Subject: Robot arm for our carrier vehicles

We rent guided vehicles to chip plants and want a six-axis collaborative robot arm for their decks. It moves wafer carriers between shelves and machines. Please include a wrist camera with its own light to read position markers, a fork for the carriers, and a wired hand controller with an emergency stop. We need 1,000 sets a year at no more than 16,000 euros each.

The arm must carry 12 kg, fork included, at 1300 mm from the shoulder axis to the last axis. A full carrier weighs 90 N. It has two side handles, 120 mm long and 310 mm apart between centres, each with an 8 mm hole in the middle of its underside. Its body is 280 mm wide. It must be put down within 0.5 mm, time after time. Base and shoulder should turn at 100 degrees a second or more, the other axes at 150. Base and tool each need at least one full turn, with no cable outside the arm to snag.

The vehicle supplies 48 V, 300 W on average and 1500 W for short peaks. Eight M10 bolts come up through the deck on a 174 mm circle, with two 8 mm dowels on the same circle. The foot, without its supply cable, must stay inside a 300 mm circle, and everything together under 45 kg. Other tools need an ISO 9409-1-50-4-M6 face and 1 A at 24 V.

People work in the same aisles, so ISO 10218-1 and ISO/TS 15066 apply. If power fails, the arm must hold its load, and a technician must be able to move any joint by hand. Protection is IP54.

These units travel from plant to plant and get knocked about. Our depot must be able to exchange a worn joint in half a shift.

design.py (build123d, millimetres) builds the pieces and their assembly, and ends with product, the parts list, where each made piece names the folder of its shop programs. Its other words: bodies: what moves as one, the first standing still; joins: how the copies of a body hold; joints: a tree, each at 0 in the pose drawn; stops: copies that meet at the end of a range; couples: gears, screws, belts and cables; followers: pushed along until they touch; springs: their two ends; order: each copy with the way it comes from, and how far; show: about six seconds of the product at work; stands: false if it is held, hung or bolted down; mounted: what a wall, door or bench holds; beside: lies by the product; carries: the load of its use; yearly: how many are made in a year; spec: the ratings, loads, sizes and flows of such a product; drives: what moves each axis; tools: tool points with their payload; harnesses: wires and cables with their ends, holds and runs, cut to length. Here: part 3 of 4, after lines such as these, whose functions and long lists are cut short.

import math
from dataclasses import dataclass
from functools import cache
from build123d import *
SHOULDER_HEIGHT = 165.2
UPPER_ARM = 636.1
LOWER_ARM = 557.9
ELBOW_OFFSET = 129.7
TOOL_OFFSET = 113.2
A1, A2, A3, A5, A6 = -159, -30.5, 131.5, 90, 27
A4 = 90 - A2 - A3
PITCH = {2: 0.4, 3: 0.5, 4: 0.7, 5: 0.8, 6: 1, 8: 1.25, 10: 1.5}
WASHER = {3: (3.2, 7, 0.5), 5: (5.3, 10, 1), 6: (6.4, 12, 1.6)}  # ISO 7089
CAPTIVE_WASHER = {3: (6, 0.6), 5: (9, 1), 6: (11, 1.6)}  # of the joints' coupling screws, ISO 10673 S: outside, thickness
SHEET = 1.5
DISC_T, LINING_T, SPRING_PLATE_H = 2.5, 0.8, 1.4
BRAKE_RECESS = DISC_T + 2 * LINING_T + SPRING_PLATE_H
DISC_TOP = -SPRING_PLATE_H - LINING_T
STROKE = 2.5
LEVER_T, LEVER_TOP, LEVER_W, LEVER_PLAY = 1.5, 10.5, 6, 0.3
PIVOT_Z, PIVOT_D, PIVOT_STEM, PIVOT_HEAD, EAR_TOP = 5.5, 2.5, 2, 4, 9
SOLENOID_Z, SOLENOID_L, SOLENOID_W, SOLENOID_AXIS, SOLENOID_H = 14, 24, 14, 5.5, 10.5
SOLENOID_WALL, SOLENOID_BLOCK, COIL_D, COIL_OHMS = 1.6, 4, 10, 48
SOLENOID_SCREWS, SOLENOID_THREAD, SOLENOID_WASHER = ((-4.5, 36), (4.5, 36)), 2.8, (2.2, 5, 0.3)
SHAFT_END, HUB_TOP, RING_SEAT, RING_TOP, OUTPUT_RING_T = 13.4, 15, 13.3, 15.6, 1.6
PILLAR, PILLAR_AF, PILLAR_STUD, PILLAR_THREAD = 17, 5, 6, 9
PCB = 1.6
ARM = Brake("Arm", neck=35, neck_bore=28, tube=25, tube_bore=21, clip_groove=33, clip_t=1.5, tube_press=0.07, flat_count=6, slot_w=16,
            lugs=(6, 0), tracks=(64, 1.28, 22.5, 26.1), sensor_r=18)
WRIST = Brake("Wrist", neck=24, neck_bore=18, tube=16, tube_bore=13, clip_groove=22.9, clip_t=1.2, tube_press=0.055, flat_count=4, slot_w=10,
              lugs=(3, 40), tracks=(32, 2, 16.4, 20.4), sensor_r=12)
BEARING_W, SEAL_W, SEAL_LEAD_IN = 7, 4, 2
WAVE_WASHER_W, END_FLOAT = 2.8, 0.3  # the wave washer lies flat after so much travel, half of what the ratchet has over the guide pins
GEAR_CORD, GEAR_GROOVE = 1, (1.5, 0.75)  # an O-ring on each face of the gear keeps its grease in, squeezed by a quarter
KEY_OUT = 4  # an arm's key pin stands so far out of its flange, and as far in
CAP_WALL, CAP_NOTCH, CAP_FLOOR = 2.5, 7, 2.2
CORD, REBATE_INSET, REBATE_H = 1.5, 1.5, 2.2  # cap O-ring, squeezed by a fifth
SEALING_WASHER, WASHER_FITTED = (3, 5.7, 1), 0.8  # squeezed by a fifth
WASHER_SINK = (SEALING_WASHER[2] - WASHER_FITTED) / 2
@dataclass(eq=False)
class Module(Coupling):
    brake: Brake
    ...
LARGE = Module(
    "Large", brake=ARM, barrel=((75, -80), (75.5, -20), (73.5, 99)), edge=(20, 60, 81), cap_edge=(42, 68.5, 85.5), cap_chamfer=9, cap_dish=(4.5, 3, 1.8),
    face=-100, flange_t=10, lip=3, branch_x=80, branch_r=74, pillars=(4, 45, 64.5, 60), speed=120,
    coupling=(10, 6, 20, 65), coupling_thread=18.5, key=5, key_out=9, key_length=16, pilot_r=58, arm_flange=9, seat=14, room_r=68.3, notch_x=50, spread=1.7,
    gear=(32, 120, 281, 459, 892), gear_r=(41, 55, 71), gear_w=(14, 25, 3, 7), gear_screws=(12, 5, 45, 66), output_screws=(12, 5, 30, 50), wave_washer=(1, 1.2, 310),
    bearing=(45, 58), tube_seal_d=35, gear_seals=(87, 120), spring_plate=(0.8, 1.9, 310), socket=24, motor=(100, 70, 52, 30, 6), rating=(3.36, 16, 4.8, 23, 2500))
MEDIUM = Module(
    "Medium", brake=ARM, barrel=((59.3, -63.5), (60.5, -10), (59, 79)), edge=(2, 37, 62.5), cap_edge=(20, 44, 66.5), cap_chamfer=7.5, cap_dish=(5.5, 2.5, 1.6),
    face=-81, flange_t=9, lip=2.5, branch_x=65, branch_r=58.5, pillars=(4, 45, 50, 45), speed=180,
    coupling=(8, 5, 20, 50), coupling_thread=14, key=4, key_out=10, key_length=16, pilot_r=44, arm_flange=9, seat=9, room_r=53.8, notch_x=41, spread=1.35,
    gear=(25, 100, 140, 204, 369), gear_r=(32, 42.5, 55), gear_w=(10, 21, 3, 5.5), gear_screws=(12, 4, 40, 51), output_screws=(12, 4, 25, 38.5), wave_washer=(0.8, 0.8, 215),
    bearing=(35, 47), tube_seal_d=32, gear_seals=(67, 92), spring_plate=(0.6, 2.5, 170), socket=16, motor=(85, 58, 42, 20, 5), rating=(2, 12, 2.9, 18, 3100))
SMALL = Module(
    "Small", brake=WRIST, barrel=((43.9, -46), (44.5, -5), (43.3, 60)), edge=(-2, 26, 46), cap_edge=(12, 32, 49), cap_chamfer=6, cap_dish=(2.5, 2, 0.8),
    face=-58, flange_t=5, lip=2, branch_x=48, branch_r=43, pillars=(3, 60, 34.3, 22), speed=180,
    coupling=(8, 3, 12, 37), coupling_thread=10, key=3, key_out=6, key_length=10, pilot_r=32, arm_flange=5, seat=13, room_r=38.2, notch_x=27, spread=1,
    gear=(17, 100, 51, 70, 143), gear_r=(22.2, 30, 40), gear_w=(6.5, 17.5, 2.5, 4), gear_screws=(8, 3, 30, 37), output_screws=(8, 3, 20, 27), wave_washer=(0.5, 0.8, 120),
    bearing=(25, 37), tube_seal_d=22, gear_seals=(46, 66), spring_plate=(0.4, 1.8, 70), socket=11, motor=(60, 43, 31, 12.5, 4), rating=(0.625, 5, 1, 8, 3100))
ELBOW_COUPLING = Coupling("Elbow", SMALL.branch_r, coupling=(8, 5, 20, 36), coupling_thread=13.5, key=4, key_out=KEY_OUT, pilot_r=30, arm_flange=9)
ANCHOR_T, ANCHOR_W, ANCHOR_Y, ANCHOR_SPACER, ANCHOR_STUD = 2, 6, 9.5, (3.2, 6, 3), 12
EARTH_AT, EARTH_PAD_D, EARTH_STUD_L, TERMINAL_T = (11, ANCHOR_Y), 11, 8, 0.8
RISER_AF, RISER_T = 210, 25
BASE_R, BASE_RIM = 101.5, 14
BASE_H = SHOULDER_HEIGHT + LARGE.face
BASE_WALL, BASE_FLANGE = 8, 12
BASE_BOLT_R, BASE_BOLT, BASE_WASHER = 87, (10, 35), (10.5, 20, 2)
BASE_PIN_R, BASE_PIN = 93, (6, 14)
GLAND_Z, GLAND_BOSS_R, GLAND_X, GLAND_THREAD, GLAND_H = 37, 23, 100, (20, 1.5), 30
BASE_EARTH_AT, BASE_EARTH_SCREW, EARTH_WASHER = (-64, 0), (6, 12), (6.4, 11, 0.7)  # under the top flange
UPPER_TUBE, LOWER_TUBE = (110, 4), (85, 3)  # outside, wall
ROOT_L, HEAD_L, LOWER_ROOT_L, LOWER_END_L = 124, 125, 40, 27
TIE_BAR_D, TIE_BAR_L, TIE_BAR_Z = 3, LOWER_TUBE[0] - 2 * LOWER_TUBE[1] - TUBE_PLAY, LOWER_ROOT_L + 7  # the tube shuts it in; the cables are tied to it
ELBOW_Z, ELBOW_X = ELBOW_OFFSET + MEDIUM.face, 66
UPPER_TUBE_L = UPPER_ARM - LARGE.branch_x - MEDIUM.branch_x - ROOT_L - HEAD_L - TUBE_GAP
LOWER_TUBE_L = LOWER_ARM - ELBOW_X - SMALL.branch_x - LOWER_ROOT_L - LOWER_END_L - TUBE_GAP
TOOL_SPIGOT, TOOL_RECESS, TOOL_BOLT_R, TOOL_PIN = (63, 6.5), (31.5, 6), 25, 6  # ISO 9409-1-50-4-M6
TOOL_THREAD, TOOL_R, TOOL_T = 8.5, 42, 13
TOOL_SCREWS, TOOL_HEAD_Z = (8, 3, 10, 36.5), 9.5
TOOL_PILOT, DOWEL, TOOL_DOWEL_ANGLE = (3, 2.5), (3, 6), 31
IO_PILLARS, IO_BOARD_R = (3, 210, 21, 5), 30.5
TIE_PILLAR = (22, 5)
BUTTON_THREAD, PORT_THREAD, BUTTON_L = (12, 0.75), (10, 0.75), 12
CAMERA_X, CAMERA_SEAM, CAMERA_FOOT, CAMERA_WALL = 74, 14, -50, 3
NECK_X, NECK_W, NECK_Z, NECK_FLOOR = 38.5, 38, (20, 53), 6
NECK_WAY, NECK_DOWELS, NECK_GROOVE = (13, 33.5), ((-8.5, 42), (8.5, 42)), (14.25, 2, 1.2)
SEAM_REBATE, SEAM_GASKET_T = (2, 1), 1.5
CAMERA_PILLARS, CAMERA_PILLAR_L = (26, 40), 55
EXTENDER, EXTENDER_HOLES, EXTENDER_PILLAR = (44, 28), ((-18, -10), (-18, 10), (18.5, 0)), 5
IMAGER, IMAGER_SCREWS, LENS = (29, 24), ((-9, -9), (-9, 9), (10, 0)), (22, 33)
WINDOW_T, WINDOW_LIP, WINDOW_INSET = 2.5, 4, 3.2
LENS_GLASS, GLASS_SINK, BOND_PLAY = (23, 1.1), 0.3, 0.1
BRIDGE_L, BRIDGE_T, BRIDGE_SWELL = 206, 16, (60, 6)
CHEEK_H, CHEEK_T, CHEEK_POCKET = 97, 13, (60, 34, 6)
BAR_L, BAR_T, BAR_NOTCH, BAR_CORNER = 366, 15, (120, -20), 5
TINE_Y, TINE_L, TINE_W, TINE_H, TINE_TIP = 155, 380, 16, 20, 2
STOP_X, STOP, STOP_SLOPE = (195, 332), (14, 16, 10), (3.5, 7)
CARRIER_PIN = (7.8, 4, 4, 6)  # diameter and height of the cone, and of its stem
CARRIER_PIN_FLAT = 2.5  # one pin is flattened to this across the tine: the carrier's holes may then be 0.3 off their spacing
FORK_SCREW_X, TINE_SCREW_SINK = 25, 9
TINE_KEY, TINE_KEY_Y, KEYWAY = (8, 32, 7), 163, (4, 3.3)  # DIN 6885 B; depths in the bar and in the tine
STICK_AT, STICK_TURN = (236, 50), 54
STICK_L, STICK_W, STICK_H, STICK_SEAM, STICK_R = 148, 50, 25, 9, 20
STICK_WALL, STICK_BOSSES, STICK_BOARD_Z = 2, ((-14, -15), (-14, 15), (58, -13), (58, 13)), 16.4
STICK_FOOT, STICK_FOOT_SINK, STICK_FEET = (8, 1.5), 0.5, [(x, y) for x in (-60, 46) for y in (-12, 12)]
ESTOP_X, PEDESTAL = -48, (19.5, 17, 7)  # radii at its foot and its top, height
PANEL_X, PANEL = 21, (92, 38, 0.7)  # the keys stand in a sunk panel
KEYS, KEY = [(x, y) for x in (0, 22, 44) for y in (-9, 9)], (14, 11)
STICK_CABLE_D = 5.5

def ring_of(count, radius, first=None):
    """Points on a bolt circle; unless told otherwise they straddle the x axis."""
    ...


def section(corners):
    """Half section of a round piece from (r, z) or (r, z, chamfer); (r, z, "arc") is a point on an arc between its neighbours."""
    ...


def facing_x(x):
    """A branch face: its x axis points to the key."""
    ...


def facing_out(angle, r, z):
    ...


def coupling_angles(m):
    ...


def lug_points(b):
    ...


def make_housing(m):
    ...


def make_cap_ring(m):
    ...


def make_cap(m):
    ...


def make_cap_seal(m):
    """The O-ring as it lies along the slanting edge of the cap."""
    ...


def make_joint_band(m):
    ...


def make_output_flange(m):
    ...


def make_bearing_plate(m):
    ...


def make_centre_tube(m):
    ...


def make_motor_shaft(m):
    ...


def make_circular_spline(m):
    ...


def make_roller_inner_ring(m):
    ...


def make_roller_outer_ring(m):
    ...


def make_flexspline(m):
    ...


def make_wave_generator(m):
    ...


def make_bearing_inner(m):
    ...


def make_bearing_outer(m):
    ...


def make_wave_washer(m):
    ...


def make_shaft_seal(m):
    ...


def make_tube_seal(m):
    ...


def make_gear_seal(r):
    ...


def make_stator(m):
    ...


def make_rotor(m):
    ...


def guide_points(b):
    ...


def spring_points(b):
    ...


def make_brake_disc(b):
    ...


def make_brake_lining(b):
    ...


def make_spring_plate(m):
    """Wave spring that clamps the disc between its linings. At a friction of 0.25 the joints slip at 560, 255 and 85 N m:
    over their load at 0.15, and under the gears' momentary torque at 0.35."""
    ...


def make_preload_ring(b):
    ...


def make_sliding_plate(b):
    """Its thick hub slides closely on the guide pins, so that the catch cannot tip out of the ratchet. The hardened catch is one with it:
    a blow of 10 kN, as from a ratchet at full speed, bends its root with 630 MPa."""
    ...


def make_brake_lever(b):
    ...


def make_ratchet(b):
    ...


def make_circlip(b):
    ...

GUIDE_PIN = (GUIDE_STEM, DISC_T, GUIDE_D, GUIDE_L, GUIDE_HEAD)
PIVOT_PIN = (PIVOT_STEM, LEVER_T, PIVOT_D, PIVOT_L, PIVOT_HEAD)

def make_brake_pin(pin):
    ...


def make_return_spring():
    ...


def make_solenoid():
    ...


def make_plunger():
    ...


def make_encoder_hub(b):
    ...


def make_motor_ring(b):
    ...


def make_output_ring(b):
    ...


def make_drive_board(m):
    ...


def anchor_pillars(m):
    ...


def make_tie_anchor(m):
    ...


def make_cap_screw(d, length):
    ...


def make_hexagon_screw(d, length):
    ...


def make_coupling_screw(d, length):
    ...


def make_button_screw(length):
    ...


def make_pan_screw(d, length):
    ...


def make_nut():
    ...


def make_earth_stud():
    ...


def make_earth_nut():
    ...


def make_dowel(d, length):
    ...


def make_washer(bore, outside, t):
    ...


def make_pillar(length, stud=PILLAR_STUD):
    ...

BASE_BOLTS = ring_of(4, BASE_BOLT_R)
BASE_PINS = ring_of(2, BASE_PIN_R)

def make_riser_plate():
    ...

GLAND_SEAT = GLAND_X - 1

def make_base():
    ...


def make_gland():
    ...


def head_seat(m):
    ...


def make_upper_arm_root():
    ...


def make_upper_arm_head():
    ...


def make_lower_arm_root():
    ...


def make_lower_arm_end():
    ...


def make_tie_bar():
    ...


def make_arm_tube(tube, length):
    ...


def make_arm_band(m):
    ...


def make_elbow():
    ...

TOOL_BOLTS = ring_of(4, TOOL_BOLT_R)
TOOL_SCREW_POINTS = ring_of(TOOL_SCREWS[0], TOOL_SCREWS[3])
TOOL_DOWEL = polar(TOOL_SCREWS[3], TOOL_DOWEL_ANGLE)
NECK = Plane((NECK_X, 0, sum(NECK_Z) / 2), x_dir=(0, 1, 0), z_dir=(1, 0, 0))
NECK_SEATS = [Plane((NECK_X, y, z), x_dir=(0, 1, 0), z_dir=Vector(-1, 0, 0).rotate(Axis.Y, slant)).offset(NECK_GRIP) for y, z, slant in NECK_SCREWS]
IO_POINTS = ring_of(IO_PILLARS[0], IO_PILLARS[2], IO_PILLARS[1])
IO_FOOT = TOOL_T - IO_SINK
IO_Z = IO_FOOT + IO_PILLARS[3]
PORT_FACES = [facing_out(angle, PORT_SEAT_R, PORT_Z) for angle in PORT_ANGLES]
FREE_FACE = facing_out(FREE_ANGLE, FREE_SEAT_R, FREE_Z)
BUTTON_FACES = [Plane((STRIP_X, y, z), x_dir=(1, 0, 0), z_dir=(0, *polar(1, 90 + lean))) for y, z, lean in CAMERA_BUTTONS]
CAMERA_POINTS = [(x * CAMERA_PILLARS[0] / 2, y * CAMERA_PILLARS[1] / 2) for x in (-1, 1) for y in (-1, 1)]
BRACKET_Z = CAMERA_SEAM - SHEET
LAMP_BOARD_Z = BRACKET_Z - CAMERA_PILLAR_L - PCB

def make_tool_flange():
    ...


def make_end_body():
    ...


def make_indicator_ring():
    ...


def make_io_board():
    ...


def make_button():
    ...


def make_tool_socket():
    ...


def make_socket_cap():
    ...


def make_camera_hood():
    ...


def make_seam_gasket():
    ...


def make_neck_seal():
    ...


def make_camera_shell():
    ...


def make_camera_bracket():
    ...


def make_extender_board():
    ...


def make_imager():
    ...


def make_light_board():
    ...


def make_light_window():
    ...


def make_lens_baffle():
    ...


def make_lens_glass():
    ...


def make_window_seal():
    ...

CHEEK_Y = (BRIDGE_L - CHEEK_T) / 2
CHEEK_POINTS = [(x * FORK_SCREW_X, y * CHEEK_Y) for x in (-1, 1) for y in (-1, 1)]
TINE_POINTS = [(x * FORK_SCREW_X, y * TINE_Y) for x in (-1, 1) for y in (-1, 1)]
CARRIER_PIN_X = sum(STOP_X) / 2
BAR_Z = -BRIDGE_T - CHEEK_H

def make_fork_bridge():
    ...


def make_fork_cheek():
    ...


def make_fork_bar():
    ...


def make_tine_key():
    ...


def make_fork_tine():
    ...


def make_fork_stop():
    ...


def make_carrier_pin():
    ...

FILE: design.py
@cache
def make_flat_carrier_pin():
    """Pressed in with its flats along the tine."""
    d, height = CARRIER_PIN[:2]
    with BuildPart() as pin:
        add(make_carrier_pin())
        with GridLocations(0, d + CARRIER_PIN_FLAT, 1, 2):
            Box(d, d, height, align=(Align.CENTER, Align.CENTER, Align.MIN), mode=Mode.SUBTRACT)
    return pin.part


# ================================================================ hand controller
ESTOP_D, ESTOP_DEPTH, GROMMET_D = 16, 19, 8.5
KEY_TOP, KEYPAD_T = STICK_H + 1, 0.8


@cache
def stick_half(z, wall=0):
    """One half as a solid from the seam to z, or with a wall the room inside it."""
    with BuildPart() as half:
        with BuildSketch(Plane.XY.offset(STICK_SEAM)):
            RectangleRounded(STICK_L - 2 * wall, STICK_W - 2 * wall, STICK_R - wall)
        extrude(amount=z - STICK_SEAM - math.copysign(wall, z - STICK_SEAM), taper=3)
        fillet(half.edges().group_by(Axis.Z)[-1 if z > STICK_SEAM else 0], 4 - wall)
    return half.part


def stick_cable_way():
    with BuildSketch(Plane.YZ.offset(-STICK_L / 2)) as sketch:
        with Locations((0, STICK_SEAM)):
            Circle(GROMMET_D / 2)
    return sketch.sketch


@cache
def stick_dome(wall=0):
    """The upper half with the pedestal of the stop button, or with a wall the room inside it."""
    foot, top, height = PEDESTAL
    with BuildPart() as dome:
        add(stick_half(STICK_H, wall))
        with Locations((ESTOP_X, 0, STICK_H - wall)):
            Cone(foot - wall, top - wall, height, align=(Align.CENTER, Align.CENTER, Align.MIN))
        if wall:  # no notch under a blow on the button
            fillet(dome.edges().group_by(Axis.Z)[-1], wall / 2)
    return dome.part


@cache
def make_stick_top():
    with BuildPart() as top:
        add(stick_dome())
        add(stick_dome(STICK_WALL), mode=Mode.SUBTRACT)
        with BuildSketch(Plane.XY.offset(STICK_H)):
            with Locations((PANEL_X, 0)):
                RectangleRounded(*PANEL[:2], 14)
        extrude(amount=-PANEL[2], taper=30, mode=Mode.SUBTRACT)
        with Locations((0, 0, STICK_BOARD_Z + PCB)), Locations(STICK_BOSSES):
            height = STICK_H - STICK_WALL - STICK_BOARD_Z - PCB
            Cone(2.9, 3, height, align=(Align.CENTER, Align.CENTER, Align.MIN))
            Cone(0.88, 0.82, height, align=(Align.CENTER, Align.CENTER, Align.MIN), mode=Mode.SUBTRACT)
        with Locations((ESTOP_X, 0, STICK_H + PEDESTAL[2])):
            Hole(ESTOP_D / 2 + 0.1, STICK_WALL)
        with BuildSketch(Plane.XY.offset(STICK_H)):
            with Locations(KEYS):
                RectangleRounded(KEY[0] + 0.6, KEY[1] + 0.6, 3.3)
        extrude(amount=-STICK_WALL, mode=Mode.SUBTRACT)
        extrude(stick_cable_way(), STICK_WALL + 1, mode=Mode.SUBTRACT)
    return top.part


STICK_SCREW_Z = STICK_BOARD_Z - 3.4


@cache
def make_stick_bottom():
    with BuildPart() as bottom:
        add(stick_half(0))
        add(stick_half(0, STICK_WALL), mode=Mode.SUBTRACT)
        with Locations(STICK_BOSSES):
            Cone(5, 4.5, STICK_BOARD_Z, align=(Align.CENTER, Align.CENTER, Align.MIN))
            Cone(3.5, 3.1, STICK_SCREW_Z, align=(Align.CENTER, Align.CENTER, Align.MIN), mode=Mode.SUBTRACT)
            Cone(1.2, 1.4, STICK_BOARD_Z, align=(Align.CENTER, Align.CENTER, Align.MIN), mode=Mode.SUBTRACT)
        with Locations(STICK_FEET):
            Cylinder(STICK_FOOT[0] / 2 + 0.2, 2 * STICK_FOOT_SINK, mode=Mode.SUBTRACT)
        extrude(stick_cable_way(), STICK_WALL + 1, mode=Mode.SUBTRACT)
    return bottom.part


@cache
def make_stick_foot():
    d, height = STICK_FOOT
    with BuildPart() as foot:
        revolve(section([(0, -height), (d / 2, -height, 0.4), (d / 2, 0), (0, 0)]))
    return foot.part


@cache
def make_stick_board():
    with BuildPart() as board:
        with BuildSketch():
            with Locations((19, 0)):
                RectangleRounded(92, 38, 9)
            with Locations(STICK_BOSSES):
                Circle(1.6, mode=Mode.SUBTRACT)
        extrude(amount=PCB)
    return board.part


@cache
def make_keypad():
    mat = STICK_H - STICK_WALL - KEYPAD_T
    with BuildPart() as pad:
        with BuildSketch(Plane.XY.offset(mat)):
            with Locations((KEYS[2][0], 0)):
                RectangleRounded(64, 35, 3)
        extrude(amount=KEYPAD_T)
        with BuildSketch(Plane.XY.offset(mat)):  # skirt that stands on the board
            with Locations((KEYS[2][0], 0)):
                RectangleRounded(64, 35, 3)
                RectangleRounded(61, 32, 1.5, mode=Mode.SUBTRACT)
        extrude(amount=STICK_BOARD_Z + PCB - mat)
        with BuildSketch(Plane.XY.offset(mat)):
            with Locations(KEYS):
                RectangleRounded(*KEY, 3)
        extrude(amount=KEY_TOP - mat)
        with BuildSketch(Plane.XY.offset(mat)):  # pips over the switches
            with Locations(KEYS):
                Circle(1.5)
        extrude(amount=STICK_BOARD_Z + PCB + 2.3 - mat)
    return pad.part


@cache
def make_stop_button_body():
    r = ESTOP_D / 2
    with BuildPart() as body:
        revolve(section([(0, -ESTOP_DEPTH), (r, -ESTOP_DEPTH, 0.5), (r, 0), (18.5, 0), (18.5, 2, 0.6), (0, 2)]))
    return body.part


@cache
def make_stop_button_head():
    with BuildPart() as head:
        revolve(section([(0, 2), (10, 2), (10, 6), (15, 6), (15, 20, 1.5), (0, 21)]))
    return head.part


@cache
def make_stop_button_nut():
    with BuildPart() as nut:
        with BuildSketch(Plane.XY.offset(-STICK_WALL)):
            RegularPolygon(9.5, 6, major_radius=False)
            Circle(ESTOP_D / 2, mode=Mode.SUBTRACT)
        extrude(amount=-3)
    return nut.part


@cache
def make_grommet():
    r, bore = GROMMET_D / 2, STICK_CABLE_D / 2
    with BuildPart() as grommet:
        revolve(section([(bore, -4.5), (r + 1, -4.5), (r + 1, -STICK_WALL - 0.4), (r, -STICK_WALL - 0.4), (r, 0), (r + 1, 0), (bore + 0.8, 12), (bore, 12)]))
    return grommet.part


# ================================================================ where everything stands
FLIP = Rot(180, 0, 0)
SIDE = facing_x(0).location


@dataclass(eq=False)
class JointModule:
    """One of the six joints: its housing's frame, its output flange's frame, and the links that these belong to."""
    name: str
    size: Module
    frame: Location
    out: Location
    housing_link: str
    flange_link: str
    limit: float
    angle: float

    def __post_init__(j):
        j.brake, j.seat = j.size.brake, j.frame * Pos(Z=j.size.seat)


BASE = Pos(Z=RISER_T)
O1 = BASE * Pos(Z=SHOULDER_HEIGHT)
F1 = O1 * Rot(Z=A1)
O2 = F1 * Pos(LARGE.branch_x - LARGE.face) * SIDE
F2 = O2 * Rot(Z=A2)
F3 = F2 * Pos(UPPER_ARM) * Rot(Z=180)
O3 = F3 * Rot(Z=180 + A3)
ELBOW = O3 * Pos(Z=-ELBOW_OFFSET)
F4 = ELBOW * Pos(LOWER_ARM) * Rot(Y=180)
O4 = F4 * Rot(Z=-A4)
F5 = O4 * Pos(Z=SMALL.face - SMALL.branch_x) * SIDE
O5 = F5 * Rot(Z=A5)
F6 = O5 * Pos(Z=SMALL.face - SMALL.branch_x) * SIDE
O6 = F6 * Rot(Z=A6)
TOOL = O6 * Rot(Z=180) * Pos(Z=-TOOL_OFFSET)
CAMERA = TOOL * Pos(CAMERA_X)
STICK = Pos(*STICK_AT, STICK_FOOT[1] - STICK_FOOT_SINK) * Rot(Z=STICK_TURN)
GLAND = BASE * facing_out(0, GLAND_SEAT, GLAND_Z).location
TOOL_EARTH = TOOL * Pos(*IO_POINTS[0], IO_Z + PCB + TIE_PILLAR[0])
BASE_EARTH = BASE * Pos(*BASE_EARTH_AT, BASE_H - BASE_FLANGE) * FLIP
GROMMET = STICK * facing_out(180, STICK_L / 2, STICK_SEAM).location
ESTOP = STICK * Pos(ESTOP_X, 0, STICK_H + PEDESTAL[2])
ARM_ENDS = {LARGE: F2 * facing_x(LARGE.branch_x).location, MEDIUM: F3 * facing_x(MEDIUM.branch_x).location,
            ELBOW_COUPLING: ELBOW * facing_x(ELBOW_X).location, SMALL: F4 * facing_x(SMALL.branch_x).location}
JOINTS = J1, J2, J3, J4, J5, J6 = [
    JointModule("J1", LARGE, F1, O1, "shoulder", "base", 270, A1 + 270),
    JointModule("J2", LARGE, F2, O2, "upper arm", "shoulder", 180, A2),
    JointModule("J3", MEDIUM, F3, O3, "upper arm", "lower arm", 166, A3),
    JointModule("J4", SMALL, F4, O4, "lower arm", "wrist 1", 180, -A4),
    JointModule("J5", SMALL, F5, O5, "wrist 1", "wrist 2", 180, A5),
    JointModule("J6", SMALL, F6, O6, "wrist 2", "end module", 270, A6)]


def around(frame, count, radius, z, first=None, turn=Pos()):
    first = 180 / count if first is None else first
    return [frame * Rot(Z=first + k * 360 / count) * Pos(radius, 0, z) * turn for k in range(count)]


def at(frame, points, z, turn=Pos()):
    return [frame * Pos(x, y, z) * turn for x, y in points]


def on_bolt_circle(m, face, z):
    return [face * Rot(Z=angle) * Pos(m.coupling[3], 0, z) for angle in coupling_angles(m)]


def arm_pin(m):
    return ARM_ENDS[m] * Pos(m.coupling[3], 0, -KEY_OUT) * make_dowel(m.key, 2 * KEY_OUT)

def arm_washers(m):
    return [p * make_washer(*WASHER[m.coupling[1]]) for p in on_bolt_circle(m, ARM_ENDS[m], m.arm_flange)]


def arm_bolts(m):
    return [p * make_hexagon_screw(*m.coupling[1:3]) for p in on_bolt_circle(m, ARM_ENDS[m], head_seat(m))]


def on_pillars(j, z, anchored=(False, True)):
    """Places on a joint's pillars; anchored picks those with or without the tie anchor."""
    count, first, radius, _ = j.size.pillars
    return [place for k, place in enumerate(around(j.frame, count, radius, z, first)) if (k in anchor_pillars(j.size)) in anchored]


def anchor_z(m):
    return m.board_z + PCB + ANCHOR_SPACER[2]


def anchor_pillar(m):
    return m.pillars[3] - ANCHOR_SPACER[2] - ANCHOR_T, ANCHOR_STUD


def on_upright(j, lift):
    return [j.seat * Pos(x, j.brake.upright_y + SHEET + lift, z) * Rot(X=-90) for x, z in SOLENOID_SCREWS]


# The places that a joint has for its pieces.
PLACES = {
    "housing": lambda j: [j.frame],
    "flange": lambda j: [j.out],
    "seat": lambda j: [j.seat],
    "bearings": lambda j: [j.frame * Pos(Z=z) for z in (j.size.front_z, j.size.rear_z)],
    "shaft seal": lambda j: [j.frame * Pos(Z=j.size.seal_z)],
    "tube seal": lambda j: [j.frame * Pos(Z=j.size.shoulder + j.size.socket)],
    "flange seal": lambda j: [j.out * Pos(Z=j.size.spline_z - GEAR_GROOVE[1] / 2)],
    "plate seal": lambda j: [j.frame * Pos(Z=j.size.plate_z + GEAR_GROOVE[1] / 2)],
    "gear": lambda j: around(j.frame, j.size.gear_screws[0], j.size.gear_screws[3], j.size.race_z, turn=FLIP),
    "output": lambda j: around(j.out, j.size.output_screws[0], j.size.output_screws[3], j.size.output_head, 0, FLIP),
    "coupling": lambda j: on_bolt_circle(j.size, j.out, j.size.face + j.size.flange_t),
    "key": lambda j: [j.out * Pos(j.size.coupling[3], 0, j.size.face - j.size.key_out)],
    "linings": lambda j: [j.seat * Pos(Z=z) for z in (-BRAKE_RECESS, DISC_TOP)],
    "guides": lambda j: at(j.seat, guide_points(j.brake), DISC_TOP),
    "springs": lambda j: at(j.seat, spring_points(j.brake), DISC_TOP),
    "pivots": lambda j: [j.seat * Pos(j.brake.pivot_x, side * (j.brake.arm_y + LEVER_T), PIVOT_Z) * Rot(X=-90 * side) for side in (1, -1)],
    "solenoid": lambda j: [j.seat * Pos(Y=j.brake.solenoid_y)],
    "upright washers": lambda j: on_upright(j, 0),
    "upright": lambda j: on_upright(j, SOLENOID_WASHER[2]),
    "lugs": lambda j: at(j.seat, lug_points(j.brake), SHEET),
    "under board": lambda j: on_pillars(j, j.size.seat),
    "board": lambda j: [j.frame * Pos(Z=j.size.board_z)],
    "spacers": lambda j: on_pillars(j, j.size.board_z + PCB, [True]),
    "anchor": lambda j: [j.frame * Pos(Z=anchor_z(j.size))],
    "earth stud": lambda j: at(j.frame, [EARTH_AT], anchor_z(j.size)),
    "earth nut": lambda j: at(j.frame, [EARTH_AT], anchor_z(j.size) + ANCHOR_T + 2 * TERMINAL_T),
    "over anchor": lambda j: on_pillars(j, anchor_z(j.size) + ANCHOR_T, [True]),
    "over board": lambda j: on_pillars(j, j.size.board_z + PCB, [False]),
    "cap washers": lambda j: on_pillars(j, j.size.boss_z + CAP_FLOOR - WASHER_SINK),
    "cap": lambda j: on_pillars(j, j.size.boss_z + CAP_FLOOR + WASHER_FITTED)}


def joints_of(family):
    return [j for j in JOINTS if family in (None, j.size, j.brake)]


def fitted(piece, where, family=None):
    """The copies of a piece in all joints of a size, of a brake size, or in all six."""
    return [place * piece for j in joints_of(family) for place in PLACES[where](j)]


if __name__ == "__main__":
    assembly = Compound(children=[
        Pos() * make_riser_plate(),  # Riser plate-1
        BASE * make_base(),  # Base-1
        *[p * make_dowel(*BASE_PIN) for p in at(BASE, BASE_PINS, -BASE_PIN[1] / 2)],  # Base pin
        *[p * make_washer(*BASE_WASHER) for p in at(BASE, BASE_BOLTS, BASE_RIM)],  # Base washer
        *[p * make_cap_screw(*BASE_BOLT) for p in at(BASE, BASE_BOLTS, BASE_RIM + BASE_WASHER[2])],  # Base bolt
        GLAND * make_gland(),  # Cable gland-1
        BASE_EARTH * make_washer(*EARTH_WASHER),  # Earth washer-1
        BASE_EARTH * Pos(Z=EARTH_WASHER[2] + TERMINAL_T) * make_cap_screw(*BASE_EARTH_SCREW),  # Earth screw-1
        *fitted(make_housing(LARGE), "housing", LARGE),  # Large housing
        *fitted(make_cap_ring(LARGE), "housing", LARGE),  # Large cap ring
        *fitted(make_cap(LARGE), "housing", LARGE),  # Large cap
        *fitted(make_cap_seal(LARGE), "housing", LARGE),  # Large cap O-ring
        *fitted(make_joint_band(LARGE), "housing", LARGE),  # Large joint band
        *fitted(make_stator(LARGE), "housing", LARGE),  # Large stator
        *fitted(make_rotor(LARGE), "housing", LARGE),  # Large rotor
        *fitted(make_motor_shaft(LARGE), "housing", LARGE),  # Large motor shaft
        *fitted(make_wave_generator(LARGE), "housing", LARGE),  # Large wave generator
        *fitted(make_flexspline(LARGE), "housing", LARGE),  # Large flexspline
        *fitted(make_circular_spline(LARGE), "flange", LARGE),  # Large circular spline
        *fitted(make_roller_inner_ring(LARGE), "flange", LARGE),  # Large roller bearing inner ring
        *fitted(make_roller_outer_ring(LARGE), "housing", LARGE),  # Large roller bearing outer ring
        *fitted(make_bearing_plate(LARGE), "housing", LARGE),  # Large bearing plate
        *fitted(make_bearing_inner(LARGE), "bearings", LARGE),  # Large ball bearing inner ring
        *fitted(make_bearing_outer(LARGE), "bearings", LARGE),  # Large ball bearing outer ring
        *fitted(make_wave_washer(LARGE), "flange", LARGE),  # Large wave washer
        *fitted(make_shaft_seal(LARGE), "shaft seal", LARGE),  # Large shaft seal
        *fitted(make_tube_seal(LARGE), "tube seal", LARGE),  # Large tube seal
        *fitted(make_gear_seal(LARGE.flange_seal_r), "flange seal", LARGE),  # Large flange O-ring
        *fitted(make_gear_seal(LARGE.plate_seal_r), "plate seal", LARGE),  # Large plate O-ring
        *fitted(make_output_flange(LARGE), "flange", LARGE),  # Large output flange
        *fitted(make_centre_tube(LARGE), "flange", LARGE),  # Large centre tube
        *fitted(make_cap_screw(*LARGE.gear_screws[1:3]), "gear", LARGE),  # Large gear screw
        *fitted(make_cap_screw(*LARGE.output_screws[1:3]), "output", LARGE),  # Large output screw
        *fitted(make_coupling_screw(*LARGE.coupling[1:3]), "coupling", LARGE),  # Large coupling screw
        *fitted(make_spring_plate(LARGE), "seat", LARGE),  # Large spring plate
        *fitted(make_dowel(LARGE.key, LARGE.key_length), "key", LARGE),  # Large key pin
        *fitted(make_drive_board(LARGE), "board", LARGE),  # Large drive board
        *fitted(make_pillar(LARGE.pillars[3]), "over board", LARGE),  # Large cap pillar
        *fitted(make_tie_anchor(LARGE), "anchor", LARGE),  # Large tie anchor
        *fitted(make_pillar(*anchor_pillar(LARGE)), "over anchor", LARGE),  # Large anchor pillar
        *fitted(make_housing(MEDIUM), "housing", MEDIUM),  # Medium housing
        *fitted(make_cap_ring(MEDIUM), "housing", MEDIUM),  # Medium cap ring
        *fitted(make_cap(MEDIUM), "housing", MEDIUM),  # Medium cap
        *fitted(make_cap_seal(MEDIUM), "housing", MEDIUM),  # Medium cap O-ring
        *fitted(make_joint_band(MEDIUM), "housing", MEDIUM),  # Medium joint band
        *fitted(make_stator(MEDIUM), "housing", MEDIUM),  # Medium stator
        *fitted(make_rotor(MEDIUM), "housing", MEDIUM),  # Medium rotor
        *fitted(make_motor_shaft(MEDIUM), "housing", MEDIUM),  # Medium motor shaft
        *fitted(make_wave_generator(MEDIUM), "housing", MEDIUM),  # Medium wave generator
        *fitted(make_flexspline(MEDIUM), "housing", MEDIUM),  # Medium flexspline
        *fitted(make_circular_spline(MEDIUM), "flange", MEDIUM),  # Medium circular spline
        *fitted(make_roller_inner_ring(MEDIUM), "flange", MEDIUM),  # Medium roller bearing inner ring
        *fitted(make_roller_outer_ring(MEDIUM), "housing", MEDIUM),  # Medium roller bearing outer ring
        *fitted(make_bearing_plate(MEDIUM), "housing", MEDIUM),  # Medium bearing plate
        *fitted(make_bearing_inner(MEDIUM), "bearings", MEDIUM),  # Medium ball bearing inner ring
        *fitted(make_bearing_outer(MEDIUM), "bearings", MEDIUM),  # Medium ball bearing outer ring
        *fitted(make_wave_washer(MEDIUM), "flange", MEDIUM),  # Medium wave washer
        *fitted(make_shaft_seal(MEDIUM), "shaft seal", MEDIUM),  # Medium shaft seal
        *fitted(make_tube_seal(MEDIUM), "tube seal", MEDIUM),  # Medium tube seal
        *fitted(make_gear_seal(MEDIUM.flange_seal_r), "flange seal", MEDIUM),  # Medium flange O-ring
        *fitted(make_gear_seal(MEDIUM.plate_seal_r), "plate seal", MEDIUM),  # Medium plate O-ring
        *fitted(make_output_flange(MEDIUM), "flange", MEDIUM),  # Medium output flange
        *fitted(make_centre_tube(MEDIUM), "flange", MEDIUM),  # Medium centre tube
        *fitted(make_cap_screw(*MEDIUM.gear_screws[1:3]), "gear", MEDIUM),  # Medium gear screw
        *fitted(make_cap_screw(*MEDIUM.output_screws[1:3]), "output", MEDIUM),  # Medium output screw
        *fitted(make_coupling_screw(*MEDIUM.coupling[1:3]), "coupling", MEDIUM),  # Medium coupling screw
        *fitted(make_spring_plate(MEDIUM), "seat", MEDIUM),  # Medium spring plate
        *fitted(make_dowel(MEDIUM.key, MEDIUM.key_length), "key", MEDIUM),  # Medium key pin
        *fitted(make_drive_board(MEDIUM), "board", MEDIUM),  # Medium drive board
        *fitted(make_pillar(MEDIUM.pillars[3]), "over board", MEDIUM),  # Medium cap pillar
        *fitted(make_tie_anchor(MEDIUM), "anchor", MEDIUM),  # Medium tie anchor
        *fitted(make_pillar(*anchor_pillar(MEDIUM)), "over anchor", MEDIUM),  # Medium anchor pillar
        *fitted(make_housing(SMALL), "housing", SMALL),  # Small housing
        *fitted(make_cap_ring(SMALL), "housing", SMALL),  # Small cap ring
        *fitted(make_cap(SMALL), "housing", SMALL),  # Small cap
        *fitted(make_cap_seal(SMALL), "housing", SMALL),  # Small cap O-ring
        *fitted(make_joint_band(SMALL), "housing", SMALL),  # Small joint band
        *fitted(make_stator(SMALL), "housing", SMALL),  # Small stator
        *fitted(make_rotor(SMALL), "housing", SMALL),  # Small rotor
        *fitted(make_motor_shaft(SMALL), "housing", SMALL),  # Small motor shaft
        *fitted(make_wave_generator(SMALL), "housing", SMALL),  # Small wave generator
        *fitted(make_flexspline(SMALL), "housing", SMALL),  # Small flexspline
        *fitted(make_circular_spline(SMALL), "flange", SMALL),  # Small circular spline
        *fitted(make_roller_inner_ring(SMALL), "flange", SMALL),  # Small roller bearing inner ring
        *fitted(make_roller_outer_ring(SMALL), "housing", SMALL),  # Small roller bearing outer ring
        *fitted(make_bearing_plate(SMALL), "housing", SMALL),  # Small bearing plate
        *fitted(make_bearing_inner(SMALL), "bearings", SMALL),  # Small ball bearing inner ring
        *fitted(make_bearing_outer(SMALL), "bearings", SMALL),  # Small ball bearing outer ring
        *fitted(make_wave_washer(SMALL), "flange", SMALL),  # Small wave washer
        *fitted(make_shaft_seal(SMALL), "shaft seal", SMALL),  # Small shaft seal
        *fitted(make_tube_seal(SMALL), "tube seal", SMALL),  # Small tube seal
        *fitted(make_gear_seal(SMALL.flange_seal_r), "flange seal", SMALL),  # Small flange O-ring
        *fitted(make_gear_seal(SMALL.plate_seal_r), "plate seal", SMALL),  # Small plate O-ring
        *fitted(make_output_flange(SMALL), "flange", SMALL),  # Small output flange
        *fitted(make_centre_tube(SMALL), "flange", SMALL),  # Small centre tube
        *fitted(make_cap_screw(*SMALL.gear_screws[1:3]), "gear", SMALL),  # Small gear screw
        *fitted(make_cap_screw(*SMALL.output_screws[1:3]), "output", SMALL),  # Small output screw
        *fitted(make_coupling_screw(*SMALL.coupling[1:3]), "coupling", SMALL),  # Small coupling screw
        *fitted(make_spring_plate(SMALL), "seat", SMALL),  # Small spring plate
        *fitted(make_dowel(SMALL.key, SMALL.key_length), "key", SMALL),  # Small key pin
        *fitted(make_drive_board(SMALL), "board", SMALL),  # Small drive board
        *fitted(make_pillar(SMALL.pillars[3]), "over board", SMALL),  # Small cap pillar
        *fitted(make_tie_anchor(SMALL), "anchor", SMALL),  # Small tie anchor
        *fitted(make_pillar(*anchor_pillar(SMALL)), "over anchor", SMALL),  # Small anchor pillar
        *fitted(make_brake_disc(ARM), "seat", ARM),  # Arm brake disc
        *fitted(make_brake_lining(ARM), "linings", ARM),  # Arm brake lining
        *fitted(make_preload_ring(ARM), "seat", ARM),  # Arm preload ring
        *fitted(make_sliding_plate(ARM), "seat", ARM),  # Arm sliding plate
        *fitted(make_brake_lever(ARM), "seat", ARM),  # Arm brake lever
        *fitted(make_ratchet(ARM), "seat", ARM),  # Arm ratchet
        *fitted(make_circlip(ARM), "seat", ARM),  # Arm circlip
        *fitted(make_encoder_hub(ARM), "seat", ARM),  # Arm encoder hub
        *fitted(make_motor_ring(ARM), "seat", ARM),  # Arm motor encoder ring
        *fitted(make_output_ring(ARM), "seat", ARM),  # Arm output encoder ring
        *fitted(make_brake_disc(WRIST), "seat", WRIST),  # Wrist brake disc
        *fitted(make_brake_lining(WRIST), "linings", WRIST),  # Wrist brake lining
        *fitted(make_preload_ring(WRIST), "seat", WRIST),  # Wrist preload ring
        *fitted(make_sliding_plate(WRIST), "seat", WRIST),  # Wrist sliding plate
        *fitted(make_brake_lever(WRIST), "seat", WRIST),  # Wrist brake lever
        *fitted(make_ratchet(WRIST), "seat", WRIST),  # Wrist ratchet
        *fitted(make_circlip(WRIST), "seat", WRIST),  # Wrist circlip
        *fitted(make_encoder_hub(WRIST), "seat", WRIST),  # Wrist encoder hub
        *fitted(make_motor_ring(WRIST), "seat", WRIST),  # Wrist motor encoder ring
        *fitted(make_output_ring(WRIST), "seat", WRIST),  # Wrist output encoder ring
        *fitted(make_brake_pin(GUIDE_PIN), "guides"),  # Guide pin
        *fitted(make_return_spring(), "springs"),  # Return spring
        *fitted(make_brake_pin(PIVOT_PIN), "pivots"),  # Pivot pin
        *fitted(make_solenoid(), "solenoid"),  # Solenoid
        *fitted(make_plunger(), "solenoid"),  # Solenoid plunger
        *fitted(make_washer(*SOLENOID_WASHER), "upright washers"),  # Solenoid washer
        *fitted(make_pan_screw(2, 4), "upright"),  # Solenoid screw
        *fitted(make_cap_screw(3, 6), "lugs"),  # Brake screw
        *fitted(make_pillar(PILLAR), "under board"),  # Board pillar
        *fitted(make_washer(*ANCHOR_SPACER), "spacers"),  # Anchor spacer
        *fitted(make_earth_stud(), "earth stud"),  # Earth stud
        *fitted(make_earth_nut(), "earth nut"),  # Earth nut
        *fitted(make_washer(*SEALING_WASHER), "cap washers"),  # Cap washer
        *fitted(make_button_screw(8), "cap"),  # Cap screw
        ARM_ENDS[LARGE] * make_upper_arm_root(),  # Upper arm root-1
        ARM_ENDS[LARGE] * Pos(Z=ROOT_L) * make_arm_tube(UPPER_TUBE, UPPER_TUBE_L),  # Upper arm tube-1
        ARM_ENDS[MEDIUM] * make_upper_arm_head(),  # Upper arm head-1
        ELBOW * make_elbow(),  # Elbow-1
        ARM_ENDS[ELBOW_COUPLING] * make_lower_arm_root(),  # Lower arm root-1
        ARM_ENDS[ELBOW_COUPLING] * Pos(Z=LOWER_ROOT_L) * make_arm_tube(LOWER_TUBE, LOWER_TUBE_L),  # Lower arm tube-1
        ARM_ENDS[SMALL] * make_lower_arm_end(),  # Lower arm end-1
        ARM_ENDS[ELBOW_COUPLING] * Pos(Z=TIE_BAR_Z) * Rot(X=90) * make_tie_bar(),  # Tie bar-1
        ARM_ENDS[LARGE] * make_arm_band(LARGE),  # Large arm band-1
        *arm_washers(LARGE),  # Large arm washer
        *arm_bolts(LARGE),  # Large arm screw
        arm_pin(LARGE),  # Large arm pin-1
        ARM_ENDS[MEDIUM] * make_arm_band(MEDIUM),  # Medium arm band-1
        *arm_washers(MEDIUM),  # Medium arm washer
        *arm_bolts(MEDIUM),  # Medium arm screw
        arm_pin(MEDIUM),  # Medium arm pin-1
        ARM_ENDS[ELBOW_COUPLING] * make_arm_band(ELBOW_COUPLING),  # Elbow arm band-1
        *arm_washers(ELBOW_COUPLING),  # Elbow arm washer
        *arm_bolts(ELBOW_COUPLING),  # Elbow arm screw
        arm_pin(ELBOW_COUPLING),  # Elbow arm pin-1
        ARM_ENDS[SMALL] * make_arm_band(SMALL),  # Small arm band-1
        *arm_washers(SMALL),  # Small arm washer
        *arm_bolts(SMALL),  # Small arm screw
        arm_pin(SMALL),  # Small arm pin-1
        TOOL * make_end_body(),  # End body-1
        TOOL * make_indicator_ring(),  # Indicator ring-1
        TOOL * make_tool_flange(),  # Tool flange-1
        TOOL * Pos(*TOOL_DOWEL, TOOL_T - 1 - DOWEL[1] / 2) * make_dowel(*DOWEL),  # Tool flange pin-1
        *[p * make_cap_screw(*TOOL_SCREWS[1:3]) for p in at(TOOL, TOOL_SCREW_POINTS, TOOL_HEAD_Z, FLIP)],  # Tool flange screw
        *[p * make_pillar(IO_PILLARS[3], 4) for p in at(TOOL, IO_POINTS, IO_FOOT) + at(CAMERA, EXTENDER_HOLES, CAMERA_SEAM)],  # Short pillar
        TOOL * Pos(Z=IO_Z) * make_io_board(),  # IO board-1
        TOOL * Pos(*IO_POINTS[0], IO_Z + PCB) * make_pillar(*TIE_PILLAR),  # Tie pillar-1
        TOOL_EARTH * Pos(Z=TERMINAL_T) * make_pan_screw(3, 6),  # Tool earth screw-1
        *[p * make_pan_screw(3, 5) for p in at(TOOL, IO_POINTS[1:], IO_Z + PCB) + at(CAMERA, EXTENDER_HOLES, CAMERA_SEAM + EXTENDER_PILLAR + PCB)],  # Board screw
        *[TOOL * face.location * make_button() for face in [FREE_FACE, *BUTTON_FACES]],  # Button
        *[TOOL * face.location * make_tool_socket() for face in PORT_FACES],  # Tool socket
        *[TOOL * face.location * make_socket_cap() for face in PORT_FACES],  # Socket cap
        TOOL * make_camera_hood(),  # Camera hood-1
        *[TOOL * seat.location * make_cap_screw(3, 12) for seat in NECK_SEATS],  # Hood screw
        *[p * make_dowel(*DOWEL) for p in at(TOOL * Plane.YZ.location, NECK_DOWELS, NECK_X - DOWEL[1] / 2)],  # Hood pin
        TOOL * NECK.offset(-NECK_GROOVE[2] / 2).location * make_neck_seal(),  # Hood O-ring-1
        TOOL * Pos(Z=CAMERA_SEAM - (SEAM_REBATE[1] + SEAM_GASKET_T) / 2) * make_seam_gasket(),  # Camera gasket-1
        TOOL * make_camera_shell(),  # Camera shell-1
        CAMERA * Pos(Z=BRACKET_Z) * make_camera_bracket(),  # Camera bracket-1
        *[p * make_nut() for p in at(CAMERA, EXTENDER_HOLES, BRACKET_Z, FLIP)],  # Pillar nut
        CAMERA * Pos(Z=CAMERA_SEAM + EXTENDER_PILLAR) * make_extender_board(),  # Extender board-1
        CAMERA * Pos(Z=BRACKET_Z) * make_imager(),  # Camera-1
        *[p * make_button_screw(6) for p in at(CAMERA, IMAGER_SCREWS, CAMERA_SEAM)],  # Camera screw
        *[p * make_pillar(CAMERA_PILLAR_L) for p in at(CAMERA, CAMERA_POINTS, BRACKET_Z, FLIP)],  # Camera pillar
        CAMERA * Pos(Z=LAMP_BOARD_Z + PCB) * FLIP * make_light_board(),  # Light board-1
        TOOL * make_light_window(),  # Light window-1
        CAMERA * Pos(Z=CAMERA_FOOT - WINDOW_T) * make_lens_baffle(),  # Lens baffle-1
        CAMERA * Pos(Z=CAMERA_FOOT - WINDOW_T + GLASS_SINK) * make_lens_glass(),  # Lens glass-1
        TOOL * make_window_seal(),  # Window O-ring-1
        *[p * make_washer(*SEALING_WASHER) for p in at(CAMERA, CAMERA_POINTS, CAMERA_FOOT - WINDOW_T + WASHER_SINK, FLIP)],  # Window washer
        *[p * make_button_screw(16) for p in at(CAMERA, CAMERA_POINTS, CAMERA_FOOT - WINDOW_T - WASHER_FITTED, FLIP)],  # Window screw
        TOOL * make_fork_bridge(),  # Fork bridge-1
        TOOL * Pos(TOOL_BOLT_R, 0, -8) * make_dowel(TOOL_PIN, 14),  # Tool pin-1
        *[p * make_cap_screw(6, 16) for p in at(TOOL, TOOL_BOLTS, 6 - BRIDGE_T, FLIP)],  # Tool screw
        *[TOOL * Rot(Z=a) * Pos(0, CHEEK_Y, -BRIDGE_T - CHEEK_H / 2) * Rot(X=90) * make_fork_cheek() for a in (0, 180)],  # Fork cheek
        TOOL * Pos(Z=BAR_Z) * make_fork_bar(),  # Fork bar-1
        *[TOOL * Pos(0, y, BAR_Z) * make_fork_tine() for y in (-TINE_Y, TINE_Y)],  # Fork tine
        *[p * make_cap_screw(5, 20) for p in at(TOOL, CHEEK_POINTS, -6) + at(TOOL, CHEEK_POINTS, BAR_Z - BAR_T + 5.5, FLIP)],  # Fork screw
        *[p * make_cap_screw(5, 20) for p in at(TOOL, TINE_POINTS, BAR_Z + TINE_H - TINE_SCREW_SINK)],  # Tine screw
        *[TOOL * Pos(0, y, BAR_Z - KEYWAY[0]) * make_tine_key() for y in (-TINE_KEY_Y, TINE_KEY_Y)],  # Tine key
        TOOL * Pos(CARRIER_PIN_X, -TINE_Y, BAR_Z + TINE_H) * make_carrier_pin(),  # Carrier pin-1
        TOOL * Pos(CARRIER_PIN_X, TINE_Y, BAR_Z + TINE_H) * make_flat_carrier_pin(),  # Flat carrier pin-1
        *[TOOL * Pos(x, y, BAR_Z + TINE_H) * Rot(Z=a) * make_fork_stop() for y in (-TINE_Y, TINE_Y) for x, a in zip(STOP_X, (0, 180))],  # Fork stop
        *[TOOL * Pos(x, y, BAR_Z + TINE_H + STOP[2] - 4.5) * make_cap_screw(4, 12) for y in (-TINE_Y, TINE_Y) for x in STOP_X],  # Stop screw
        STICK * make_stick_bottom(),  # Controller bottom-1
        *[p * make_stick_foot() for p in at(STICK, STICK_FEET, STICK_FOOT_SINK)],  # Controller foot
        STICK * make_stick_top(),  # Controller top-1
        STICK * make_keypad(),  # Keypad-1
        STICK * Pos(Z=STICK_BOARD_Z) * make_stick_board(),  # Key board-1
        *[p * make_pan_screw(2.2, 9.5) for p in at(STICK, STICK_BOSSES, STICK_SCREW_Z, FLIP)],  # Controller screw
        ESTOP * make_stop_button_body(),  # Stop button body-1
        ESTOP * make_stop_button_head(),  # Stop button head-1
        ESTOP * make_stop_button_nut(),  # Stop button nut-1
        GROMMET * make_grommet(),  # Controller grommet-1
    ])


# ================================================================ the product
def point(frame, x=0, y=0, z=0):
    return [round(v, 4) for v in (frame * Pos(x, y, z)).position]


def way(frame, x=0, y=0, z=0):
    return [round(v, 7) for v in (frame * Pos(x, y, z)).position - frame.position]


def numbered(name, count, first=1):
    return [f"{name}-{first + k}" for k in range(count)]


def copies(j, role, count=1):
    """Names of a joint's copies of one piece."""
    for family in (None, j.size, j.brake):
        name = f"{family.name} {role}" if family else role
        if name in pieces:
            return numbered(name, count, joints_of(family).index(j) * count + 1)


def pillar_copies(j, name):
    return numbered(name, j.size.pillars[0], 1 + sum(k.size.pillars[0] for k in JOINTS[:JOINTS.index(j)]))


def lug_copies(j, name):
    return numbered(name, j.brake.lugs[0], 1 + sum(k.brake.lugs[0] for k in JOINTS[:JOINTS.index(j)]))


def copy(j, role):
    return copies(j, role)[0]


def made(material, finish, **more):
    return {"material": material, "finish": finish, **more}


def bought(name, material, finish, grams, **more):
    return {"bought": name, "material": material, "finish": finish, "grams": grams, **more}


def standard(name, finish="blackened steel"):
    return {"bought": name, "finish": finish}


def thread(male, d, start, end, pitch=None):
    return {"male": male, "d": d, "pitch": pitch or PITCH[d], "from": list(start), "to": list(end)}


def pillar(length, stud=PILLAR_STUD):
    return bought(f"male-female hexagon standoff M3 x {length} + {stud}, 5 across flats, brass", "brass", "brass", round(0.18 * length, 1),
                  threads=[thread(True, 3, (0, 0, 0), (0, 0, -stud)), thread(False, 3, (0, 0, length), (0, 0, length - min(7, length - 0.5)))])


def coupling_screw(d, length):
    return bought(f"hexagon screw ISO 4017 M{d} x {length} with captive 300 HV washer, ISO 10644 S1-S", "steel", "blackened steel", {3: 1.1, 5: 4.3, 6: 6.9}[d],
                  threads=[thread(True, d, (0, 0, -CAPTIVE_WASHER[d][1]), (0, 0, -length))])


CAST, BAR, STEEL = "aluminium A356", "aluminium 6061-T6", "stainless steel 304"
PLATE_STEEL, CATCH_STEEL, RIVET_STEEL = "steel C45", "alloy steel 42CrMo4", "cold-heading steel C10C"
GREY, SILVER = "#6b6b69 paint", "#c3cad4 paint"
GEAR_GRAMS = {LARGE: (430, 210, 400, 830, 1130), MEDIUM: (190, 115, 170, 400, 560), SMALL: (80, 50, 60, 180, 260)}
MOTOR_GRAMS = {LARGE: (980, 400), MEDIUM: (490, 195), SMALL: (160, 66)}
GEAR_PARTS = ("wave generator", "flexspline", "circular spline", "roller bearing inner ring", "roller bearing outer ring")


def coupling_pieces(m):
    return {"arm band": made("rubber NBR", "#666667 rubber"), "arm screw": standard("ISO4017 M%dx%d" % m.coupling[1:3]),
            "arm washer": standard(f"ISO7089 M{m.coupling[1]}", "steel"), "arm pin": standard(f"ISO2338 {m.key}x{2 * KEY_OUT}", "steel")}  # washers of 300 HV

def module_pieces(m):
    gear = "strain wave reducer, hollow hat type %d, high torque, with crossed roller bearing, %d to 1, %d N m average, %d N m peak, %d N m momentary" % m.gear
    stator, rotor = MOTOR_GRAMS[m]
    motor = f"frameless torque motor {m.motor[0]} x {m.motor[3]}, bore {m.motor[2]}, 48 V, " + "%g N m at %d A, peak %g N m at %d A, %d rpm" % m.rating
    bore, outside = m.bearing
    ball = f"thin section ball bearing 68{bore // 5:02d}-2RS, {bore} x {outside} x {BEARING_W}"
    count, d, _, radius = m.output_screws
    sheet, squeeze, force = m.spring_plate
    spring = f"wave spring {2 * m.brake.disc_r - 0.5} x {2 * m.brake.ring_bore_r + 0.5} x {sheet}, free height {SPRING_PLATE_H + squeeze:g}, {force} N at {SPRING_PLATE_H} high"
    t, travel, preload = m.wave_washer
    washer = f"wave washer for a bearing of {outside}, {t} thick, free height {t + END_FLOAT + travel:g}, {preload} N at {t + END_FLOAT:g} high"
    kinds = {role: bought(gear, "alloy steel", "bright steel", grams) for role, grams in zip(GEAR_PARTS, GEAR_GRAMS[m])}
    kinds["roller bearing inner ring"]["threads"] = [thread(False, d, (*p, m.race_z), (*p, m.race_z + 2 * d)) for p in ring_of(count, radius, 0)]
    return kinds | {
        "housing": made(CAST, GREY), "cap ring": made("PC-ABS", "#d9dce0 plastic"), "cap": made("PC-ABS", "#5c5c5e plastic"),
        "joint band": made("rubber NBR", "#58585a rubber"), "tie anchor": made("aluminium 5052-H32", "aluminium"),
        "motor shaft": made("steel C45", "blackened steel"), "bearing plate": made(BAR, "aluminium"), "output flange": made(BAR, "anodised aluminium"),
        "centre tube": made(BAR, "anodised aluminium"), "drive board": made("FR4", "green"),
        "cap O-ring": bought(f"O-ring {2 * m.r - 6:.0f} x {CORD}, NBR 70", "rubber NBR", "black rubber", 1),
        "stator": bought(motor, "laminated silicon steel with copper windings", "copper", stator),
        "rotor": bought(motor, "steel ring with neodymium magnets", "nickel", rotor),
        "ball bearing inner ring": bought(ball, "bearing steel", "bright steel", round(0.3 * bore)),
        "ball bearing outer ring": bought(ball, "bearing steel", "bright steel", round(0.55 * bore)),
        "wave washer": bought(washer, "spring steel", "blackened steel", round(0.065 * outside * t), flexible=True),
        "spring plate": bought(spring, "spring steel", "blackened steel", round(7.5 * sheet), flexible=True),
        "shaft seal": bought(f"shaft seal {bore} x {m.seal_d} x {SEAL_W}, NBR", "rubber NBR", "black rubber", 3),
        "tube seal": bought(f"shaft seal {m.brake.tube} x {m.tube_seal_d} x {SEAL_W}, NBR", "rubber NBR", "black rubber", 3),
        **{role: bought(f"O-ring {d} x {GEAR_CORD}, NBR 70", "rubber NBR", "black rubber", round(0.003 * d, 2))
           for role, d in zip(("flange O-ring", "plate O-ring"), m.gear_seals)},
        "gear screw": standard("ISO4762 M%dx%d" % m.gear_screws[1:3]), "output screw": standard("ISO4762 M%dx%d" % m.output_screws[1:3]),  # class 12.9
        "coupling screw": coupling_screw(*m.coupling[1:3]), "key pin": standard(f"ISO2338 {m.key}x{m.key_length}", "steel"),
        "cap pillar": pillar(m.pillars[3]), "anchor pillar": pillar(*anchor_pillar(m))}


def brake_pieces(b):
    return {
        "brake disc": made(PLATE_STEEL, "blackened steel"), "preload ring": made(STEEL, "stainless steel"), "sliding plate": made(CATCH_STEEL, "blackened steel"),
        "brake lining": made("phenolic laminate", "#7a4a26 plastic"),
        "brake lever": made(STEEL, "stainless steel"), "ratchet": made(PLATE_STEEL, "blackened steel"), "encoder hub": made(BAR, "aluminium"),
        "circlip": bought(f"external circlip DIN 471 {b.neck} x {b.clip_t}", "spring steel", "blackened steel", 2, flexible=True),
        "motor encoder ring": bought("axial magnetic encoder ring, nonius, absolute 18 bit, %d pole pairs %g wide, tracks on r %g and %g" % b.tracks, "ferrite on steel", "black", 14),
        "output encoder ring": bought(f"ring magnet {2 * b.output_ring_r:.0f} x {b.tube - 1} x {OUTPUT_RING_T}, magnetised across", "neodymium", "nickel", 4.8 if b is ARM else 2.4)}


# 1 A gives the coil 1500 ampere-turns, and 0.75 T over the open gap; closed, a sixth of that holds it.
SOLENOID = (f"push solenoid with thermal fuse, {COIL_OHMS} ohm, 4 N open at 48 V for 0.1 s, 7 N closed at 1.3 W, "
            f"box frame {SOLENOID_L} x {SOLENOID_W} x {SOLENOID_H}, stroke {STROKE}")
STOP_BUTTON = "emergency stop button 16 mm, short body, 30 mm head, twist release, 2 NC"
pieces = {f"{m.name} {role}": kind for m in (LARGE, MEDIUM, SMALL) for role, kind in module_pieces(m).items()}
pieces |= {f"{m.name} {role}": kind for m in ARM_ENDS for role, kind in coupling_pieces(m).items()}
pieces |= {f"{b.name} {role}": kind for b in (ARM, WRIST) for role, kind in brake_pieces(b).items()}
pieces |= {
    "Riser plate": made(BAR, "aluminium"), "Base": made(CAST, SILVER), "Base pin": standard("ISO2338 6x14", "steel"),
    "Base washer": standard("ISO7089 M10", "steel"), "Base bolt": standard("ISO4762 M10x35", "steel"),
    "Cable gland": bought("black nylon strain relief gland M20 x 1.5 for a 12 mm cable", "pa6", "black plastic", 10, threads=[thread(True, 20, (0, 0, 0), (0, 0, -9), 1.5)]),
    "Guide pin": made(STEEL, "stainless steel", set=True), "Pivot pin": made(RIVET_STEEL, "blackened steel", set=True),
    "Earth stud": bought(f"self-clinching flush stud M3 x {EARTH_STUD_L}", "steel", "zinc steel", 0.5, threads=[thread(True, 3, (0, 0, ANCHOR_T), (0, 0, EARTH_STUD_L))]),
    "Earth nut": bought("nut M3 with captive toothed washer", "steel", "zinc steel", 0.5, threads=[thread(False, 3, (0, 0, 2.9), (0, 0, 0))]),
    "Earth screw": standard("ISO4762 M%dx%d" % BASE_EARTH_SCREW, "steel"), "Earth washer": bought("toothed washer DIN 6798 A for M6", "spring steel", "zinc steel", 0.3),
    "Return spring": made(STEEL, "stainless steel"), "Anchor spacer": bought("round spacer %g x %g x %g, brass" % ANCHOR_SPACER, "brass", "brass", 0.5),
    "Solenoid": bought(SOLENOID, "zinc steel with copper coil", "zinc steel", 18,
                       threads=[thread(False, 2, (x, SOLENOID_AXIS, z), (x, SOLENOID_AXIS - SOLENOID_THREAD, z)) for x, z in SOLENOID_SCREWS]),
    "Solenoid plunger": bought(SOLENOID, "nickel-plated steel", "steel", 3),
    "Solenoid washer": standard("ISO7089 M2", "steel"), "Solenoid screw": standard("ISO7045 M2x4", "steel"),
    "Brake screw": standard("ISO4762 M3x6"), "Board pillar": pillar(PILLAR),
    "Cap screw": standard("ISO7380 M3x8", "steel"),
    **{name: bought("sealing washer for M3, NBR", "rubber NBR", "black rubber", 0.02) for name in ("Cap washer", "Window washer")},
    "Upper arm root": made(BAR, GREY), "Upper arm tube": made(BAR, GREY), "Upper arm head": made(BAR, GREY), "Elbow": made(CAST, "#a9b0b6 paint"),
    "Lower arm root": made(BAR, GREY), "Lower arm end": made(BAR, GREY), "Lower arm tube": made(BAR, GREY), "Tie bar": made(STEEL, "stainless steel"),
    "End body": made(BAR, "anodised aluminium"), "Indicator ring": made("silicone", "#8fb0ff plastic"), "Tool flange": made(BAR, "anodised aluminium"),
    "Tool flange pin": standard("ISO2338 3x6", "steel"), "Hood pin": standard("ISO2338 3x6", "steel"), "Camera gasket": made("foam", "#58585a rubber"),
    "Hood O-ring": bought(f"O-ring {2 * NECK_GROOVE[0] - CORD:g} x {CORD}, NBR 70", "rubber NBR", "black rubber", 0.2),
    "Tool flange screw": standard("ISO4762 M3x10"), "Short pillar": pillar(IO_PILLARS[3], 4), "IO board": made("FR4", "green"),
    "Tie pillar": pillar(*TIE_PILLAR), "Tool earth screw": standard("ISO7045 M3x6", "steel"),
    "Board screw": standard("ISO7045 M3x5", "steel"), "Pillar nut": standard("ISO4032 M3", "steel"),
    "Button": bought("panel push button 12 mm, short, momentary, flush, 2 A", "stainless steel", "chrome", 6,
                     threads=[thread(True, BUTTON_THREAD[0], (0, 0, 0), (0, 0, -BUTTON_L), BUTTON_THREAD[1])]),
    "Tool socket": bought("circular connector M8, panel, front mount, 30 V, 1.5 A, with leads", "brass", "nickel", 6,
                          threads=[thread(True, PORT_THREAD[0], (0, 0, 0), (0, 0, -BUTTON_L), PORT_THREAD[1]), thread(False, 8, (0, 0, 1), (0, 0, -4), 1)]),
    "Socket cap": bought("blanking cap M8 x 1", "pa6", "black plastic", 0.5, threads=[thread(True, 8, (0, 0, 1), (0, 0, -3), 1)]),
    "Camera hood": made(CAST, SILVER), "Hood screw": standard("ISO4762 M3x12"), "Camera shell": made(CAST, SILVER),
    "Camera bracket": made(STEEL, "stainless steel"), "Extender board": made("FR4", "green"),
    "Camera": bought("colour camera, 5 megapixels, USB, 5 V 2 W, with autofocus lens", "aluminium", "black", 60,
                     threads=[thread(False, 3, (*p, 0), (*p, -6)) for p in IMAGER_SCREWS]),
    "Camera screw": standard("ISO7380 M3x6", "steel"), "Camera pillar": pillar(CAMERA_PILLAR_L), "Light board": made("FR4", "white"),
    "Light window": made("PC", "clear"), "Window O-ring": bought(f"O-ring 54 x {CORD}, NBR 70", "rubber NBR", "black rubber", 0.4),
    "Window screw": standard("ISO7380 M3x16", "steel"), "Lens baffle": made(BAR, "#222222 anodised"),
    "Lens glass": bought("optical window %g x %g, anti-reflection coated on both sides" % LENS_GLASS, "glass", "clear", 1.1),
    "Fork bridge": made(BAR, "#222222 anodised"), "Tool pin": standard("ISO2338 6x14", "steel"), "Tool screw": standard("ISO4762 M6x16"),
    "Fork cheek": made(BAR, "#222222 anodised"), "Fork bar": made(BAR, "anodised aluminium"), "Fork tine": made(BAR, "anodised aluminium"),
    "Fork screw": standard("ISO4762 M5x20", "steel"), "Tine screw": standard("ISO4762 M5x20", "steel"),
    "Tine key": bought("parallel key DIN 6885 B 8 x 7 x 32", "steel", "bright steel", 14), "Carrier pin": made("stainless steel 303", "stainless steel"),
    "Flat carrier pin": made("stainless steel 303", "stainless steel"),
    "Fork stop": made("acetal (POM)", "#55524c plastic"), "Stop screw": standard("ISO4762 M4x12", "steel"),
    "Controller bottom": made("ABS", "#b4b8bc plastic"), "Controller top": made("ABS", "black plastic"), "Keypad": made("silicone", "light grey rubber"),
    "Controller foot": bought("self-adhesive rubber foot %g x %g" % STICK_FOOT, "rubber", "black rubber", 0.1),
    "Key board": made("FR4", "green"), "Controller screw": standard("TAPPING 2.2x9.5", "steel"),
    "Stop button body": bought(STOP_BUTTON, "pa6", "#f2c230 plastic", 12, threads=[thread(True, ESTOP_D, (0, 0, 0), (0, 0, -ESTOP_DEPTH), 1)]),
    "Stop button head": bought(STOP_BUTTON, "pa6", "#d9483b plastic", 8),
    "Stop button nut": bought("panel nut M16 x 1", "pa6", "black plastic", 1, threads=[thread(False, ESTOP_D, (0, 0, -STICK_WALL), (0, 0, -STICK_WALL - 3), 1)]),
    "Controller grommet": bought("strain relief grommet for cable 5.5", "rubber", "black rubber", 1)}
for name, kind in pieces.items():
    if "bought" not in kind:
        kind["folder"] = name.lower().replace(" ", "_")
